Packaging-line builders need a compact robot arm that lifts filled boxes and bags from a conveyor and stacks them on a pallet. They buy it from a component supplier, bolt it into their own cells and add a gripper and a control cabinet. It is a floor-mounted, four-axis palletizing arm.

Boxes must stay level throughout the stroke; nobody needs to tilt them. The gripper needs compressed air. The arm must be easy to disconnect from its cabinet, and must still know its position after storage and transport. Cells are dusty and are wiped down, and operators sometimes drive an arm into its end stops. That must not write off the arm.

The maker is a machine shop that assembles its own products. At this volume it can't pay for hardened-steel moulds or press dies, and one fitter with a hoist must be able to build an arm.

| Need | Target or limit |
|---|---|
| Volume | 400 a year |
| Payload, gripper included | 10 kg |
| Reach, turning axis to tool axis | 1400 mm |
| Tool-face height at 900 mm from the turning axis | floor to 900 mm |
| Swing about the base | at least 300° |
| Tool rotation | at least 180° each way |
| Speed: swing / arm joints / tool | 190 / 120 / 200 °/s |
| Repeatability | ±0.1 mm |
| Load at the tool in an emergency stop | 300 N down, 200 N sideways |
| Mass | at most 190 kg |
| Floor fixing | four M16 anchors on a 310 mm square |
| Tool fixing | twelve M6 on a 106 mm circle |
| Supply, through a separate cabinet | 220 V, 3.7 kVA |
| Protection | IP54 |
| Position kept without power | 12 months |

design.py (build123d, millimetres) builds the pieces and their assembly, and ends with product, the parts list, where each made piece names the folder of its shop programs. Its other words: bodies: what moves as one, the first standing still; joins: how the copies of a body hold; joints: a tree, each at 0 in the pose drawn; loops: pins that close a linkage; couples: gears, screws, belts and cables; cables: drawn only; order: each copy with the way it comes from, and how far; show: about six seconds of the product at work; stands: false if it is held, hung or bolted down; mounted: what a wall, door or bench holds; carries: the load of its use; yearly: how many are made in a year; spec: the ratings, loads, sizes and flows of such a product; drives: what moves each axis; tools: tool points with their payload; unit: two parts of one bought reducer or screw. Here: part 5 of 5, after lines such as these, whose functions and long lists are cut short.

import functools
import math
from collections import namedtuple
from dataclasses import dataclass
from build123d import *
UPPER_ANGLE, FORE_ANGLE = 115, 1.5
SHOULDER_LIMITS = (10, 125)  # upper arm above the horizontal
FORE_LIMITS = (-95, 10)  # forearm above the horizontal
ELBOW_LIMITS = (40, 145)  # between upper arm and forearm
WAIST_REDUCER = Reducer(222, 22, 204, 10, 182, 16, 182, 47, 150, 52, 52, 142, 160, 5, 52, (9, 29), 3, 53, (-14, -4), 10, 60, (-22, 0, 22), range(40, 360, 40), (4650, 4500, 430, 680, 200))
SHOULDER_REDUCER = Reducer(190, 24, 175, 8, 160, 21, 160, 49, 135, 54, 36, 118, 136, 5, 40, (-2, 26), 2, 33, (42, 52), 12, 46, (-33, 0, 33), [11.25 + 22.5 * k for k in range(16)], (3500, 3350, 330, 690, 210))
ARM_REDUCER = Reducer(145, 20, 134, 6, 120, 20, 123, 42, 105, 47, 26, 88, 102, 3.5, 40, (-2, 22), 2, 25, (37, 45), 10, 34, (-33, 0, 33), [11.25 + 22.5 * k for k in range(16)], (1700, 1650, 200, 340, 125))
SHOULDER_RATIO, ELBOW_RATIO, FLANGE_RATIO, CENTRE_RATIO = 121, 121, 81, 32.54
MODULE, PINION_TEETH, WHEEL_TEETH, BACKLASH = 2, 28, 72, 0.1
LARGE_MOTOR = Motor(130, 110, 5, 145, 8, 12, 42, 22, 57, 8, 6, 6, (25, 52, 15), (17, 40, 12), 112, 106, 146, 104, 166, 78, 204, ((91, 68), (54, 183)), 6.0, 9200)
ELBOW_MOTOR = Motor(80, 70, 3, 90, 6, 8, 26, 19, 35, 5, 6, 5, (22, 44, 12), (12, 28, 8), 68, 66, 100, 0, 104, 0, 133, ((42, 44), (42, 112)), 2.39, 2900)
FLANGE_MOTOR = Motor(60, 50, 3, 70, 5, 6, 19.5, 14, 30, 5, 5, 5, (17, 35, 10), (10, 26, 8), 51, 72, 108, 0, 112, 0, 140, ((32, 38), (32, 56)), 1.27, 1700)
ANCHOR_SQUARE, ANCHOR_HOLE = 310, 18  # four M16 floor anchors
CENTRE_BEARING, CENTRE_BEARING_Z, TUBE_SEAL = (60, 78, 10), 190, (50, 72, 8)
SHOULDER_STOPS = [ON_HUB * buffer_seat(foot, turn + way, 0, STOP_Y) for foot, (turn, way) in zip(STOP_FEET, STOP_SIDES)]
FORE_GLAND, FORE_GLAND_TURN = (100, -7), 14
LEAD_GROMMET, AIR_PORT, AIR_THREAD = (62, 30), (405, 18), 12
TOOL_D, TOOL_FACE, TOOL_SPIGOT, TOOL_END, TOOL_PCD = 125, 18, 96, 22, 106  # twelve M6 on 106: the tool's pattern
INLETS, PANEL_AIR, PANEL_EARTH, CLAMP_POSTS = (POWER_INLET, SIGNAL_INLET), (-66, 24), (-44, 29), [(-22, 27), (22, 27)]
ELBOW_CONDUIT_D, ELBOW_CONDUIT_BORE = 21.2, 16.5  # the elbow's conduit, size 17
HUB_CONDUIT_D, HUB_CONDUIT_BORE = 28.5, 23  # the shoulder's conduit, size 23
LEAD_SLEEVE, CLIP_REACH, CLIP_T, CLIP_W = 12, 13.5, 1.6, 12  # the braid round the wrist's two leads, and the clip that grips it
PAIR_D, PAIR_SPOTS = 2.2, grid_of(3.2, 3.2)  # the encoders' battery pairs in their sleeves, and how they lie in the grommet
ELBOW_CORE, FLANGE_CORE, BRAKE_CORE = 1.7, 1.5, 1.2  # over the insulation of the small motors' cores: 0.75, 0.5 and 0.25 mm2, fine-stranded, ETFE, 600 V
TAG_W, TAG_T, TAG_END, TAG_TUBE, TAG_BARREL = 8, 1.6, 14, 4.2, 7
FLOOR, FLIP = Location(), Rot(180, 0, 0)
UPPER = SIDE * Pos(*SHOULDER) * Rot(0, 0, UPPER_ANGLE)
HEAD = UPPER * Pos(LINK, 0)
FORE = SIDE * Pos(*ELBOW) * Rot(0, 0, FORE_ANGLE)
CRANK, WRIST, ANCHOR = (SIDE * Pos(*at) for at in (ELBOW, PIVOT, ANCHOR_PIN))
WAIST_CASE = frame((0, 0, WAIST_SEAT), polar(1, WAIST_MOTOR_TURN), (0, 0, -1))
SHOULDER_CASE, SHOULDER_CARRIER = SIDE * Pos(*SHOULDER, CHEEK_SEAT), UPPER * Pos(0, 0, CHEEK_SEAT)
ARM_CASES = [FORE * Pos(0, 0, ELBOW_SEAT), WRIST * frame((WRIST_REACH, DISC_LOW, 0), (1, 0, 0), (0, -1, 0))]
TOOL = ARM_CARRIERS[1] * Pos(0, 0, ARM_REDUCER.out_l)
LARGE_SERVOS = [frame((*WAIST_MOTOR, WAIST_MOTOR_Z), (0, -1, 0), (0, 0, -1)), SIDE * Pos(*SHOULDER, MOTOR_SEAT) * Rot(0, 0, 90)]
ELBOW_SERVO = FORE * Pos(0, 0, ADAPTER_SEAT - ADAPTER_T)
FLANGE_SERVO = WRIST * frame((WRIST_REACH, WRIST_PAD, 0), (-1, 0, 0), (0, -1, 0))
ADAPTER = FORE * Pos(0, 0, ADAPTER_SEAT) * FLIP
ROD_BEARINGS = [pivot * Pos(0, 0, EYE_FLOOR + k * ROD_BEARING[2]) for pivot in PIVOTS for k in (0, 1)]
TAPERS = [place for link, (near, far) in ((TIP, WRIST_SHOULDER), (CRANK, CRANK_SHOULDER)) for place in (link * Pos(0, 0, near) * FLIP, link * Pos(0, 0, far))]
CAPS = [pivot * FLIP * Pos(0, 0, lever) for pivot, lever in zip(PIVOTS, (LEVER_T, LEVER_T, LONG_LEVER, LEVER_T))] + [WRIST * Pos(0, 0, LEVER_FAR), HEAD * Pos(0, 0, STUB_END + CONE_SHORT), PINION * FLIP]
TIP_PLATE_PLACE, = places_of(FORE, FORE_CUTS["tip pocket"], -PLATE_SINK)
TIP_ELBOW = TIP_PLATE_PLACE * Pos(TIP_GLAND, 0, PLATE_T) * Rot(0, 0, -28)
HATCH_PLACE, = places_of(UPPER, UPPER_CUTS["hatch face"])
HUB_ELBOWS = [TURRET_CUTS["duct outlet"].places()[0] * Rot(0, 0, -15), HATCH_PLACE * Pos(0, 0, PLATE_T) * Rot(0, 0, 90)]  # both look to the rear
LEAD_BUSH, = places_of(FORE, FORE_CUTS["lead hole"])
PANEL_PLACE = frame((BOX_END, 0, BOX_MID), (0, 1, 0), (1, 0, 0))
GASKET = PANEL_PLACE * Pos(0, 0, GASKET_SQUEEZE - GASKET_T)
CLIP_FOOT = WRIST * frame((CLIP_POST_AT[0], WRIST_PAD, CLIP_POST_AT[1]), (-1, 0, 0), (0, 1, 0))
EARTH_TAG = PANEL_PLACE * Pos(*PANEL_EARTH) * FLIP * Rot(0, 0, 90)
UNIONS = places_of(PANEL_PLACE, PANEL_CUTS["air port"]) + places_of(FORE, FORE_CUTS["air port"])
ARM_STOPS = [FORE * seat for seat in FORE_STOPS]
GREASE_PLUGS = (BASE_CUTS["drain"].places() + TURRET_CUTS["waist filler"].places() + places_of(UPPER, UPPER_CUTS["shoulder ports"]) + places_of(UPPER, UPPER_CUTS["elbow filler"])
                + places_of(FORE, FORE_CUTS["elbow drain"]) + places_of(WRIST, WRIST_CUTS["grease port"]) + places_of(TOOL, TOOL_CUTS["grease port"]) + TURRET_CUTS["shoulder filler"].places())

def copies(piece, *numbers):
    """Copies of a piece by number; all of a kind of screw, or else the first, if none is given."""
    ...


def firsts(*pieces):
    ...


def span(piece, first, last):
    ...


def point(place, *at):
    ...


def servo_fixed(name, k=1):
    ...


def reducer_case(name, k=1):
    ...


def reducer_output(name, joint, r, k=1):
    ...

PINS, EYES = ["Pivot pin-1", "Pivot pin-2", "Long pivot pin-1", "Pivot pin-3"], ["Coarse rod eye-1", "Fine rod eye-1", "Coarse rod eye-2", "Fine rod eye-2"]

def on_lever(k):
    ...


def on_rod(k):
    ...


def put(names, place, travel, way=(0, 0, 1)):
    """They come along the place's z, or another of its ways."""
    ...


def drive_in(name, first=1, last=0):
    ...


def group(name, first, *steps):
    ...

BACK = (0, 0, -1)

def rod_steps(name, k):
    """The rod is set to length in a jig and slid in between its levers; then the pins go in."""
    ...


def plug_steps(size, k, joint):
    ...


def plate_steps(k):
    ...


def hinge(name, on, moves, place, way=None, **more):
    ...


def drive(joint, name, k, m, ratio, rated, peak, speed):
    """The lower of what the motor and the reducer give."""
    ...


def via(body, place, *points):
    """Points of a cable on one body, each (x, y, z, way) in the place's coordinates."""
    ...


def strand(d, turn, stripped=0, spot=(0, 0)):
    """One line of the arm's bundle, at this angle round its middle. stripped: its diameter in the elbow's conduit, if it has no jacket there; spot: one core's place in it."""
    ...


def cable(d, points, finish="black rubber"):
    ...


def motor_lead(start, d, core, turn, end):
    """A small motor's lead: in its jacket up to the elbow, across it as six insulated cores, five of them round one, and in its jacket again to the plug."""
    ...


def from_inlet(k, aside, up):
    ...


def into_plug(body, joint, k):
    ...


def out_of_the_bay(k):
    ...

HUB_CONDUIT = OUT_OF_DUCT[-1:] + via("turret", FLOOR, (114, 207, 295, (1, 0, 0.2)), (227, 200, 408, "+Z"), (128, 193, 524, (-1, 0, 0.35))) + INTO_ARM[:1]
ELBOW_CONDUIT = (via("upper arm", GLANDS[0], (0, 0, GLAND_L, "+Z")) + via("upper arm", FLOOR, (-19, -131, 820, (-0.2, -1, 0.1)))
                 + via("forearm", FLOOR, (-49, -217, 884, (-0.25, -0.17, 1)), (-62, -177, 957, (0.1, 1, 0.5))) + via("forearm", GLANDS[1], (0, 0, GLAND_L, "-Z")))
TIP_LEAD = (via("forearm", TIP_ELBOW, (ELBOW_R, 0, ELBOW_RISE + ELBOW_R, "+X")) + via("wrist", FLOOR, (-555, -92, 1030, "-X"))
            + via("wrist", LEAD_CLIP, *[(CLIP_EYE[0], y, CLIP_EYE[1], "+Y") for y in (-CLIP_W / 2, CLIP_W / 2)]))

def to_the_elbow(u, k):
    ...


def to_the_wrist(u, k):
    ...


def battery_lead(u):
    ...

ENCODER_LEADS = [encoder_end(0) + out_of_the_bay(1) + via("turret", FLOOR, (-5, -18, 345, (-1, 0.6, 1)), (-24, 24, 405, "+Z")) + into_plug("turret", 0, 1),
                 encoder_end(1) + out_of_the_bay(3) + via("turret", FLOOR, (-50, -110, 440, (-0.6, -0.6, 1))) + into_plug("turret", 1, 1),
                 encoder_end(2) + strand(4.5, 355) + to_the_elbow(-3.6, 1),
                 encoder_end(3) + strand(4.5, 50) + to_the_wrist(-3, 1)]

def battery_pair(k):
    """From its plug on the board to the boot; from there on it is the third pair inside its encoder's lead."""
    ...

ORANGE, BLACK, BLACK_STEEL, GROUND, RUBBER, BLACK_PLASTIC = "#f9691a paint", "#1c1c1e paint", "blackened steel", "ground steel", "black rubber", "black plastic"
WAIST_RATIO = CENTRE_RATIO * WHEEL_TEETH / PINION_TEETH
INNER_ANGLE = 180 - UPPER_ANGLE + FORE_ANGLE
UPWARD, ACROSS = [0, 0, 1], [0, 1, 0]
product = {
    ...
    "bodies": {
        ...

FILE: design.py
        "turret": [*firsts("Turret", "Anchor bracket", "Anchor screw", "Waist case screw", "Shoulder case screw", "Large servo screw", "Tube seal", "Turret cover", "Cover screw", "Cover gasket", "Cable entry",
                           "Entry screw", "Duct lid", "Lid screw", "Conduit elbow"), *reducer_case("Waist"), *reducer_case("Shoulder"), *servo_fixed("Large", 1), *servo_fixed("Large", 2), *on_lever(1), "Centre gear bearing-2",
                   *[c for piece in ("Large power plug", "Large encoder plug", "Large pilot O-ring") for c in copies(piece, 1, 2)], *firsts("Anchor dowel", "Anchor diamond dowel"),
                   *copies("Shoulder buffer", 1, 2), "Cable guide-2", *copies("Grease plug", 2, 9)],
        "upper arm": [*firsts("Upper arm", "Stub shaft", "Shoulder output screw", "Elbow output screw", "Hatch", "Hatch screw"), *reducer_output("Shoulder", "Shoulder", SHOULDER_REDUCER),
                      *reducer_output("Arm", "Elbow", ARM_REDUCER), *copies("Taper bearing cone", 3, 4), "Bearing spacer-2", "Bearing shim-2", "Pivot cap-6", "Pivot cap screw-6", "Gland plate-1", *span("Plate screw", 1, 4),
                      "Conduit gland-1", "Conduit elbow-2", *span("Grease plug", 3, 5), *copies("Output dowel", 2, 3), *span("Output washer", 1, 6)],
        "forearm": [*firsts("Forearm", "Motor adapter", "Adapter screw", "Elbow servo screw", "Small power plug", "Small encoder plug", "Tip plate", "Elbow gland", "Lead bush", "Adapter O-ring", "Elbow pilot O-ring"),
                    *copies("Pivot seal", 1, 2), *reducer_case("Arm"), *span("Arm case screw", 1, 16), *servo_fixed("Elbow"), *copies("Taper bearing cup", 1, 2), "Gland plate-2", "Conduit gland-2",
                    *span("Plate screw", 5, 12), "Air union-2", *span("Arm buffer", 1, 4), "Grease plug-6"],
        "wrist": [*firsts("Wrist housing", "Wrist pin", "Side plate", "Side plate dowel", "Side plate screw", "Wrist pin screw", "Flange servo screw", "Flange pilot O-ring"), *reducer_case("Arm", 2), *span("Arm case screw", 17, 32),
                  *servo_fixed("Flange"), "Small power plug-2", "Small encoder plug-2", *copies("Taper bearing cone", 1, 2), "Pivot cap-5", "Pivot cap screw-5", *on_lever(4), "Grease plug-7",
                  *copies("Bearing spacer", 1, 3), *copies("Bearing shim", 1, 3), *firsts("Clip post", "Lead clip", "Clip screw")],
        "flange": [*firsts("Tool flange", "Tool flange screw"), *reducer_output("Arm", "Flange", ARM_REDUCER, 2), "Grease plug-8", "Output dowel-4"],
        "crank": [*firsts("Bell crank", "Hub cover", "Hub cover screw"), "Pivot seal-3", *copies("Taper bearing cup", 3, 4), *on_lever(2), *on_lever(3)],
        "rear rod": ["Rod-1", *on_rod(1), *on_rod(2)],
        "top rod": ["Rod-2", *on_rod(3), *on_rod(4)],
        "centre gear": ["Centre gear-1"],
        "waist rotor": ["Large servo rotor-1", "Waist pinion-1", "Pivot cap-7", "Pinion screw-1"],
        "shoulder rotor": ["Large servo rotor-2", "Shoulder input gear-1", "Shoulder gear screw-1"],
        "elbow rotor": firsts("Elbow servo rotor", "Elbow input gear", "Elbow gear screw"),
        "flange rotor": firsts("Flange servo rotor", "Flange input gear", "Flange gear screw"),
    },
    # Round dowels and lip seals have their maker's oversize for an H7 bore; they are drawn at their nominal sizes
    "joins": [[a, b, "press"] for a, b in (
        ("Tube seal-1", "Turret-1"), ("Pivot seal-1", "Forearm-1"), ("Pivot seal-2", "Forearm-1"), ("Pivot seal-3", "Bell crank-1"), ("Centre gear bearing-2", "Turret-1"), ("Lead bush-1", "Forearm-1"),
        ("Battery grommet-1", "Base-1"), ("Anchor dowel-1", "Turret-1"), ("Anchor diamond dowel-1", "Turret-1"), ("Side plate dowel-1", "Wrist housing-1"), ("Stop pin-1", "Base-1"), ("Cable guide-1", "Base-1"), ("Cable guide-2", "Turret-1"),
        ("Taper bearing cup-1", "Forearm-1"), ("Taper bearing cup-2", "Forearm-1"), ("Taper bearing cup-3", "Bell crank-1"), ("Taper bearing cup-4", "Bell crank-1"),
        *zip(span("Output dowel", 1, 4), ("Base-1", "Shoulder reducer carrier-1", "Arm reducer carrier-1", "Arm reducer carrier-2")), *[(f"Rod bearing outer ring-{k + 1}", EYES[k // 2]) for k in range(8)])]
    + [[f"Eye circlip-{k + 1}", eye, "snap"] for k, eye in enumerate(EYES)]
    + [join for k in range(1, 5) for join in ([f"Backup socket-{k}", "Battery board-1", "solder"], [f"Backup plug-{k}", f"Backup socket-{k}", "press"])],
    # The ranges are the controller's. A stop stands 1 to 4 degrees beyond both ends of waist, shoulder, forearm and elbow.
    "joints": [
        hinge("waist", "base", "turret", WAIST_CASE, UPWARD, range=[-170, 170]),
        hinge("shoulder", "turret", "upper arm", SHOULDER_CASE, range=[limit - UPPER_ANGLE for limit in SHOULDER_LIMITS]),
        # The levelling linkage holds the forearm between its two buffers, FORE_LIMITS from the horizontal, which is the wrist pivot's range. The elbow's range is the angle between the arms;
        # the buffers let it run through all of it only after the shoulder has gone forward
        hinge("elbow", "upper arm", "forearm", ARM_CASES[0], range=[limit - INNER_ANGLE for limit in ELBOW_LIMITS], after={"shoulder": FORE_LIMITS[0] - FORE_ANGLE + INNER_ANGLE - ELBOW_LIMITS[0]}),
        hinge("wrist pivot", "forearm", "wrist", WRIST, range=[FORE_ANGLE - limit for limit in FORE_LIMITS[::-1]]),
        hinge("flange", "wrist", "flange", ARM_CASES[1], UPWARD, range=[-360, 360]),
        hinge("crank hub", "upper arm", "crank", TAPERS[3]),
        hinge("rear rod pivot", "turret", "rear rod", ROD_BEARINGS[1], ACROSS),
        hinge("top rod pivot", "crank", "top rod", ROD_BEARINGS[5], ACROSS),
        hinge("centre gear", "turret", "centre gear", Pos(0, 0, CENTRE_BEARING_Z)),
        hinge("waist rotor", "turret", "waist rotor", LARGE_SERVOS[0], UPWARD),
        hinge("shoulder rotor", "turret", "shoulder rotor", LARGE_SERVOS[1]),
        hinge("elbow rotor", "forearm", "elbow rotor", ELBOW_SERVO),
        hinge("flange rotor", "wrist", "flange rotor", FLANGE_SERVO, UPWARD),
    ],
    "loops": [{"between": ["rear rod", "crank"], "at": point(ROD_BEARINGS[3]), "axis": ACROSS}, {"between": ["top rod", "wrist"], "at": point(ROD_BEARINGS[7]), "axis": ACROSS}],
    "couples": [
        {"follows": "centre gear", "drive": "waist", "ratio": -CENTRE_RATIO, "between": ["Centre gear-1", "Waist crankshaft-1"], "unit": True},
        {"follows": "waist rotor", "drive": "centre gear", "ratio": -WHEEL_TEETH / PINION_TEETH, "between": ["Waist pinion-1", "Centre gear-1"]},
        {"follows": "shoulder rotor", "drive": "shoulder", "ratio": SHOULDER_RATIO, "between": ["Shoulder input gear-1", "Shoulder crankshaft-1"], "unit": True},
        {"follows": "elbow rotor", "drive": "elbow", "ratio": -ELBOW_RATIO, "between": ["Elbow input gear-1", "Elbow crankshaft-1"], "unit": True},
        {"follows": "flange rotor", "drive": "flange", "ratio": FLANGE_RATIO, "between": ["Flange input gear-1", "Flange crankshaft-1"], "unit": True},
    ],
    # Stretched out with 10 kg, the shoulder holds 384 Nm, 93% of its rating, and the elbow 140 Nm: the rods carry the wrist's own moment to the turret.
    # Reaching full speed in 0.3 s there takes 630 Nm of the 1029 that the reducer allows in ramps. The brakes hold 1450 and 480 Nm.
    "drives": [drive("waist", "Large", 1, LARGE_MOTOR, WAIST_RATIO, 490, 1225, 190), drive("shoulder", "Large", 2, LARGE_MOTOR, SHOULDER_RATIO, 412, 1029, 120),
               drive("elbow", "Elbow", 1, ELBOW_MOTOR, ELBOW_RATIO, 167, 412, 120), drive("flange", "Flange", 1, FLANGE_MOTOR, FLANGE_RATIO, 167, 412, 200)],
    "tools": [{"on": "Tool flange-1", "at": point(TOOL, 0, 0, TOOL_END), "payload_kg": 10}],
    # Supply: the cabinet (220 V AC, 3.7 kVA, with the main switch and the fuses of all rails) is left out; its two leads plug into the inlets at the base.
    #   Motor rails, 3 x 220 V from the cabinet's four servo drives, through the power inlet: a 40 A contact for each of the large motors' 6 phases,
    #   and of its twenty 10 A contacts 6 for the small motors' phases and 8 for the brakes, with 6 to spare:
    #     waist and shoulder  6 A,  18 A peak  4 x 1.5 mm2 + brake pair, d 10, to the large power plugs
    #     elbow               3 A, 5.4 A peak  4 x 0.75 mm2 + brake pair, d 7, to Small power plug-1; the drive is limited to the reducer's peak torque
    #     flange            2.5 A, 7.5 A peak  4 x 0.5 mm2 + brake pair, d 6, to Small power plug-2
    #   Brake rail, 24 V DC 2.5 A from the cabinet, one relay output for each spring-applied brake (0.8, 0.8, 0.45, 0.3 A), in the motor's own cable.
    #   Encoder rail, 5 V DC 0.15 A each from its drive, with an RS-485 pair: 4 of the signal inlet's 24 contacts to each encoder plug, with 8 to spare, in a lead of three pairs, d 4.5.
    #   The shields end on its shield clamp.
    #   Backup rail, 3.6 V 0.2 mA from the battery pack through the battery board (a diode, a capacitor and a socket, J3 to J6, for each encoder) to Backup plug-1 to -4,
    #   which sit on the third pair of the waist's, shoulder's, elbow's and flange's encoder lead. That pair does not touch the inlet.
    #   Earth: the power inlet's earth contact to the earth screw on the panel, and a core in each motor cable. The panel and the motors' flanges bear on bare metal.
    #   Stop: the two-channel stop buttons on pendant and cabinet cut the drives' torque and the brake rail, so that all four brakes close.
    #   Air: a 6 mm tube from the panel's union to the union on the forearm, for the gripper.
    # Each lead is made and tested on the bench, with its plug on and bare crimp contacts at the other end. That end is drawn from the motor to the base, where the contacts
    # click into the inlet and the backup plug. To change a lead they are released again, and the conduits are taken off their fittings and laid straight.
    # The motor leads go through the elbow's conduit first, one at a time, and the air tube last; it comes out first when a lead is changed.
    "cables": [
        cable(10, from_inlet(0, 22, 8) + out_of_the_bay(0) + via("turret", FLOOR, (63, -36, 354, "+Z"), (33, -24, 384, (-1, 0.35, 0)), (3, -9, 354, (0, 0.25, -1))) + into_plug("turret", 0, 0)),
        cable(10, from_inlet(0, 2, 8) + out_of_the_bay(2) + via("turret", FLOOR, (-45, -40, 440, (-0.3, 0, 1)), (-115, -50, 544, (-1, -0.3, 0.4))) + into_plug("turret", 1, 0)),
        *motor_lead(from_inlet(0, 22, -6), 7, ELBOW_CORE, 285, to_the_elbow(2.4, 0)),
        *motor_lead(from_inlet(0, 10, -10), 6, FLANGE_CORE, 120, to_the_wrist(2.4, 0)),
        *[cable(4.5, run) for lead in ENCODER_LEADS for run in (lead[:2], lead[1:])],  # two pairs from the inlet to the boot, and all three from there
        cable(6, via("base", UNIONS[0], (0, 0, -9, "-Z")) + strand(6, 195) + via("forearm", FORE, (FORE_GLAND[0] + 32, 4, -4, "+X"), (AIR_PORT[0] - 25, AIR_PORT[1], -11, "+X"))
              + via("forearm", UNIONS[1], (0, 0, -9, "+Z")), "blue plastic"),
        # Two conduits, of 23 and 16.5 bore, and a thin braided sleeve lie round the cables above; they are drawn solid
        cable(HUB_CONDUIT_D, HUB_CONDUIT, BLACK_PLASTIC),
        cable(ELBOW_CONDUIT_D, ELBOW_CONDUIT, BLACK_PLASTIC),
        cable(LEAD_SLEEVE, TIP_LEAD, BLACK_PLASTIC),
        cable(1.4, battery_lead(1.25), "red plastic"),
        cable(1.4, battery_lead(-1.25), BLACK_PLASTIC),
        *[cable(PAIR_D, battery_pair(k), "grey plastic") for k in range(4)],
        cable(3, from_inlet(0, -26, -8) + via("base", PANEL_PLACE, (PANEL_EARTH[0], -6, -26, "+Y")) + via("base", EARTH_TAG, (TAG_END, 0, TAG_TUBE / 2, "-X")), "green plastic"),
    ],
    "order": [
        {"put": ["Base-1"]},
        put("Cable guide-1", FLOOR, 70), put("Cable tube-1", FLOOR, 130), put("Output dowel-1", FLOOR, 20), put("Grease plug-1", GREASE_PLUGS[0], 10), put("Stop pin-1", FLOOR, 45),
        group("waist servo", [*servo_fixed("Large", 1), "Large servo rotor-1"], put("Waist pinion-1", LARGE_SERVOS[0], 55), put("Pivot cap-7", CAPS[6], 10), drive_in("Pinion screw")),
        group("turret", "Turret-1", put("Cable guide-2", WAIST_CASE, 100), put("Tube seal-1", WAIST_CASE, 80), put("Centre gear bearing-2", WAIST_CASE, 70),
              put([*reducer_case("Waist"), *reducer_output("Waist", "Waist", WAIST_REDUCER), "Centre gear-1", "Centre gear bearing-1"], WAIST_CASE, 70), drive_in("Waist case screw"),
              put("Large pilot O-ring-1", FLOOR, 60), put("@waist servo", FLOOR, 95), drive_in("Large servo screw", 1, 4), put(firsts("Anchor dowel", "Anchor diamond dowel"), FLOOR, 15), put("Anchor bracket-1", FLOOR, 30), drive_in("Anchor screw"), put("Grease plug-2", GREASE_PLUGS[1], 10)),
        put("@turret", FLOOR, 130), drive_in("Waist carrier screw"), put("Floor plate-1", FLOOR, 10, BACK), drive_in("Floor screw"),
        group("shoulder servo", [*servo_fixed("Large", 2), "Large servo rotor-2"], put("Shoulder input gear-1", LARGE_SERVOS[1], 55), drive_in("Shoulder gear screw")),
        put([*reducer_case("Shoulder"), *reducer_output("Shoulder", "Shoulder", SHOULDER_REDUCER)], SHOULDER_CASE, 30), drive_in("Shoulder case screw"),
        put("Large pilot O-ring-2", LARGE_SERVOS[1], 70, BACK), put("@shoulder servo", LARGE_SERVOS[1], 170, BACK), drive_in("Large servo screw", 5, 8), put("Grease plug-9", GREASE_PLUGS[8], 10),
        *[put(f"Shoulder buffer-{k}", stop, 15) for k, stop in enumerate(SHOULDER_STOPS, 1)],
        put("Cable entry-1", FLOOR, 10), drive_in("Entry screw"), put("Cover gasket-1", FLOOR, 5), put("Turret cover-1", FLOOR, 125), drive_in("Cover screw"),
        *plug_steps("Large", 1, 0), *plug_steps("Large", 2, 1),
        put("Output dowel-2", UPPER, 12), put("Upper arm-1", UPPER, 40), put(span("Output washer", 1, 6), UPPER, 10), drive_in("Shoulder output screw"), put(copies("Grease plug", 3, 4), UPPER, 10), *plate_steps(1),
        group("wrist pin", "Wrist pin-1", put("Taper bearing cone-1", WRIST, 95), put("Bearing spacer-1", WRIST, 80), put("Bearing shim-1", WRIST, 60)),
        group("elbow servo", [*servo_fixed("Elbow"), "Elbow servo rotor-1"], put("Elbow input gear-1", ELBOW_SERVO, 35), drive_in("Elbow gear screw")),

        group("forearm", "Forearm-1", put([*reducer_case("Arm"), *reducer_output("Arm", "Elbow", ARM_REDUCER)], FORE, 30), drive_in("Arm case screw", 1, 16), put("Output dowel-3", FORE, 12),
              put("Adapter O-ring-1", ADAPTER, 5), put("Motor adapter-1", ADAPTER, 10), drive_in("Adapter screw"), put("Elbow pilot O-ring-1", ADAPTER, 5), put("@elbow servo", ELBOW_SERVO, 145, BACK), drive_in("Elbow servo screw"),
              *[put(f"Arm buffer-{k}", stop, 12) for k, stop in enumerate(ARM_STOPS, 1)], put("Air union-2", FORE, 12), put("Lead bush-1", LEAD_BUSH, 10), put("Grease plug-6", GREASE_PLUGS[5], 10),
              put("Taper bearing cup-1", FORE, 30, BACK), put("Taper bearing cup-2", FORE, 35), put("@wrist pin", FORE, 105, BACK), put("Pivot seal-1", FORE, 16, BACK),
              put("Taper bearing cone-2", FORE, 60), put("Bearing spacer-3", FORE, 42), put("Pivot seal-2", FORE, 38), put("Bearing shim-3", FORE, 25)),
        put("@forearm", FORE, 40, BACK), put("Stub shaft-1", HEAD, 30), drive_in("Elbow output screw"), put("Grease plug-5", GREASE_PLUGS[4], 10),
        *plug_steps("Small", 1, 2), *plate_steps(2), put("Tip plate-1", TIP_PLATE_PLACE, 10), drive_in("Plate screw", 9, 12), put("Elbow gland-1", TIP_ELBOW, 10),
        group("flange servo", [*servo_fixed("Flange"), "Flange servo rotor-1"], put("Flange input gear-1", FLANGE_SERVO, 30), drive_in("Flange gear screw")),
        group("wrist", "Wrist housing-1", put([*reducer_case("Arm", 2), *reducer_output("Arm", "Flange", ARM_REDUCER, 2)], TOOL, 30), drive_in("Arm case screw", 17, 32),
              put("Output dowel-4", TOOL, 12), put("Tool flange-1", TOOL, 15), drive_in("Tool flange screw"),
              put("Grease plug-7", GREASE_PLUGS[6], 10), put("Grease plug-8", TOOL, 10), put("Side plate dowel-1", WRIST, 10, BACK)),
        put("@wrist", WRIST, 130), put("Side plate-1", WRIST, 10, BACK), drive_in("Wrist pin screw"), drive_in("Side plate screw"), put("Pivot cap-5", WRIST, 10), drive_in("Pivot cap screw", 5, 5),
        group("crank", "Bell crank-1", put("Taper bearing cup-3", CRANK, 30, BACK), put("Taper bearing cup-4", CRANK, 22), put("Taper bearing cone-3", CRANK, 30, BACK), put("Pivot seal-3", CRANK, 12, BACK)),
        put("@crank", CRANK, 65), put("Bearing spacer-2", CRANK, 40), put("Bearing shim-2", CRANK, 22), put("Taper bearing cone-4", CRANK, 22), put("Pivot cap-6", CRANK, 10),
        drive_in("Pivot cap screw", 6, 6), put("Hub cover-1", CRANK, 10), drive_in("Hub cover screw"),
        *rod_steps("rear rod", 1), *rod_steps("top rod", 2), put("Flange pilot O-ring-1", FLANGE_SERVO, 5, BACK), put("@flange servo", FLANGE_SERVO, 100, BACK), drive_in("Flange servo screw"), *plug_steps("Small", 2, 3),
        put("Clip post-1", CLIP_FOOT, 10), put("Lead clip-1", CLIP_FOOT, 5), drive_in("Clip screw"), put("Hatch-1", HATCH_PLACE, 10), drive_in("Hatch screw"),
        *[put(f"Conduit elbow-{k}", elbow, 12) for k, elbow in enumerate(HUB_ELBOWS, 1)], put("Duct lid-1", FLOOR, 10), drive_in("Lid screw"),
        group("board", "Battery board-1", put(span("Backup socket", 1, 4), FLOOR, 5)), put(span("Board post", 1, 4), FLOOR, 8), put("@board", FLOOR, 10), drive_in("Board screw"),
        put(span("Backup plug", 1, 4), FLOOR, 7, (0, 1, 0)), put("Battery grommet-1", FLOOR, 12), put("Battery pack-1", FLOOR, 10), drive_in("Battery screw"),
        group("panel", "Connector panel-1", put("Air union-1", PANEL_PLACE, 12), put(firsts("Power inlet", "Signal inlet"), PANEL_PLACE, 20), drive_in("Inlet screw"), put("Earth tag-1", EARTH_TAG, 5), drive_in("Earth screw"),
              put(copies("Clamp post", 1, 2), PANEL_PLACE, 8, BACK), put("Harness clamp-1", PANEL_PLACE, 10, BACK), drive_in("Clamp screw")),
        put("Panel gasket-1", GASKET, 10), put("@panel", GASKET, 95), drive_in("Panel screw"), put(copies("Hood post", 1, 2), FLOOR, 10), put("Hood gasket-1", FLOOR, 22), {"put": ["Battery hood-1"], "path": [[0, 0, 16.8], [105, 0, 0]]},
        *[put([f"Bonded seal ring-{k}", f"Bonded seal lip-{k}"], FLOOR, 5) for k in (1, 2)], drive_in("Hood screw"),
    ],
    "show": [{"move": {"waist": 45, "shoulder": -55, "elbow": 15}, "seconds": 1.2}, {"move": {"waist": 45, "shoulder": -20, "elbow": 10}, "seconds": 0.8},
             {"move": {"waist": -125, "shoulder": -35, "elbow": 30, "flange": 180}, "seconds": 1.5}, {"move": {"waist": -125, "shoulder": -75, "elbow": 50, "flange": 180}, "seconds": 1},
             {"move": {"waist": 0, "shoulder": 0, "elbow": 0, "flange": 0}, "seconds": 1.5}],
    "stands": False,
    "mounted": ["Base-1"],
    "carries": [{"on": ["Tool flange-1"], "newtons": 100}],
    "spec": {"grams": 170000, "volts": 220, "watts": 3700, "ip": 54, "mates": [["Tool flange-1", f"PCD {TOOL_PCD}"], ["Base-1", f"holes {ANCHOR_SQUARE}"]],
             "loads": [{"on": "Tool flange-1", "newtons": 300, "way": [0, 0, -1]}, {"on": "Tool flange-1", "newtons": 200, "way": [0, 1, 0]}]},  # the payload, stopped at 2 g
}
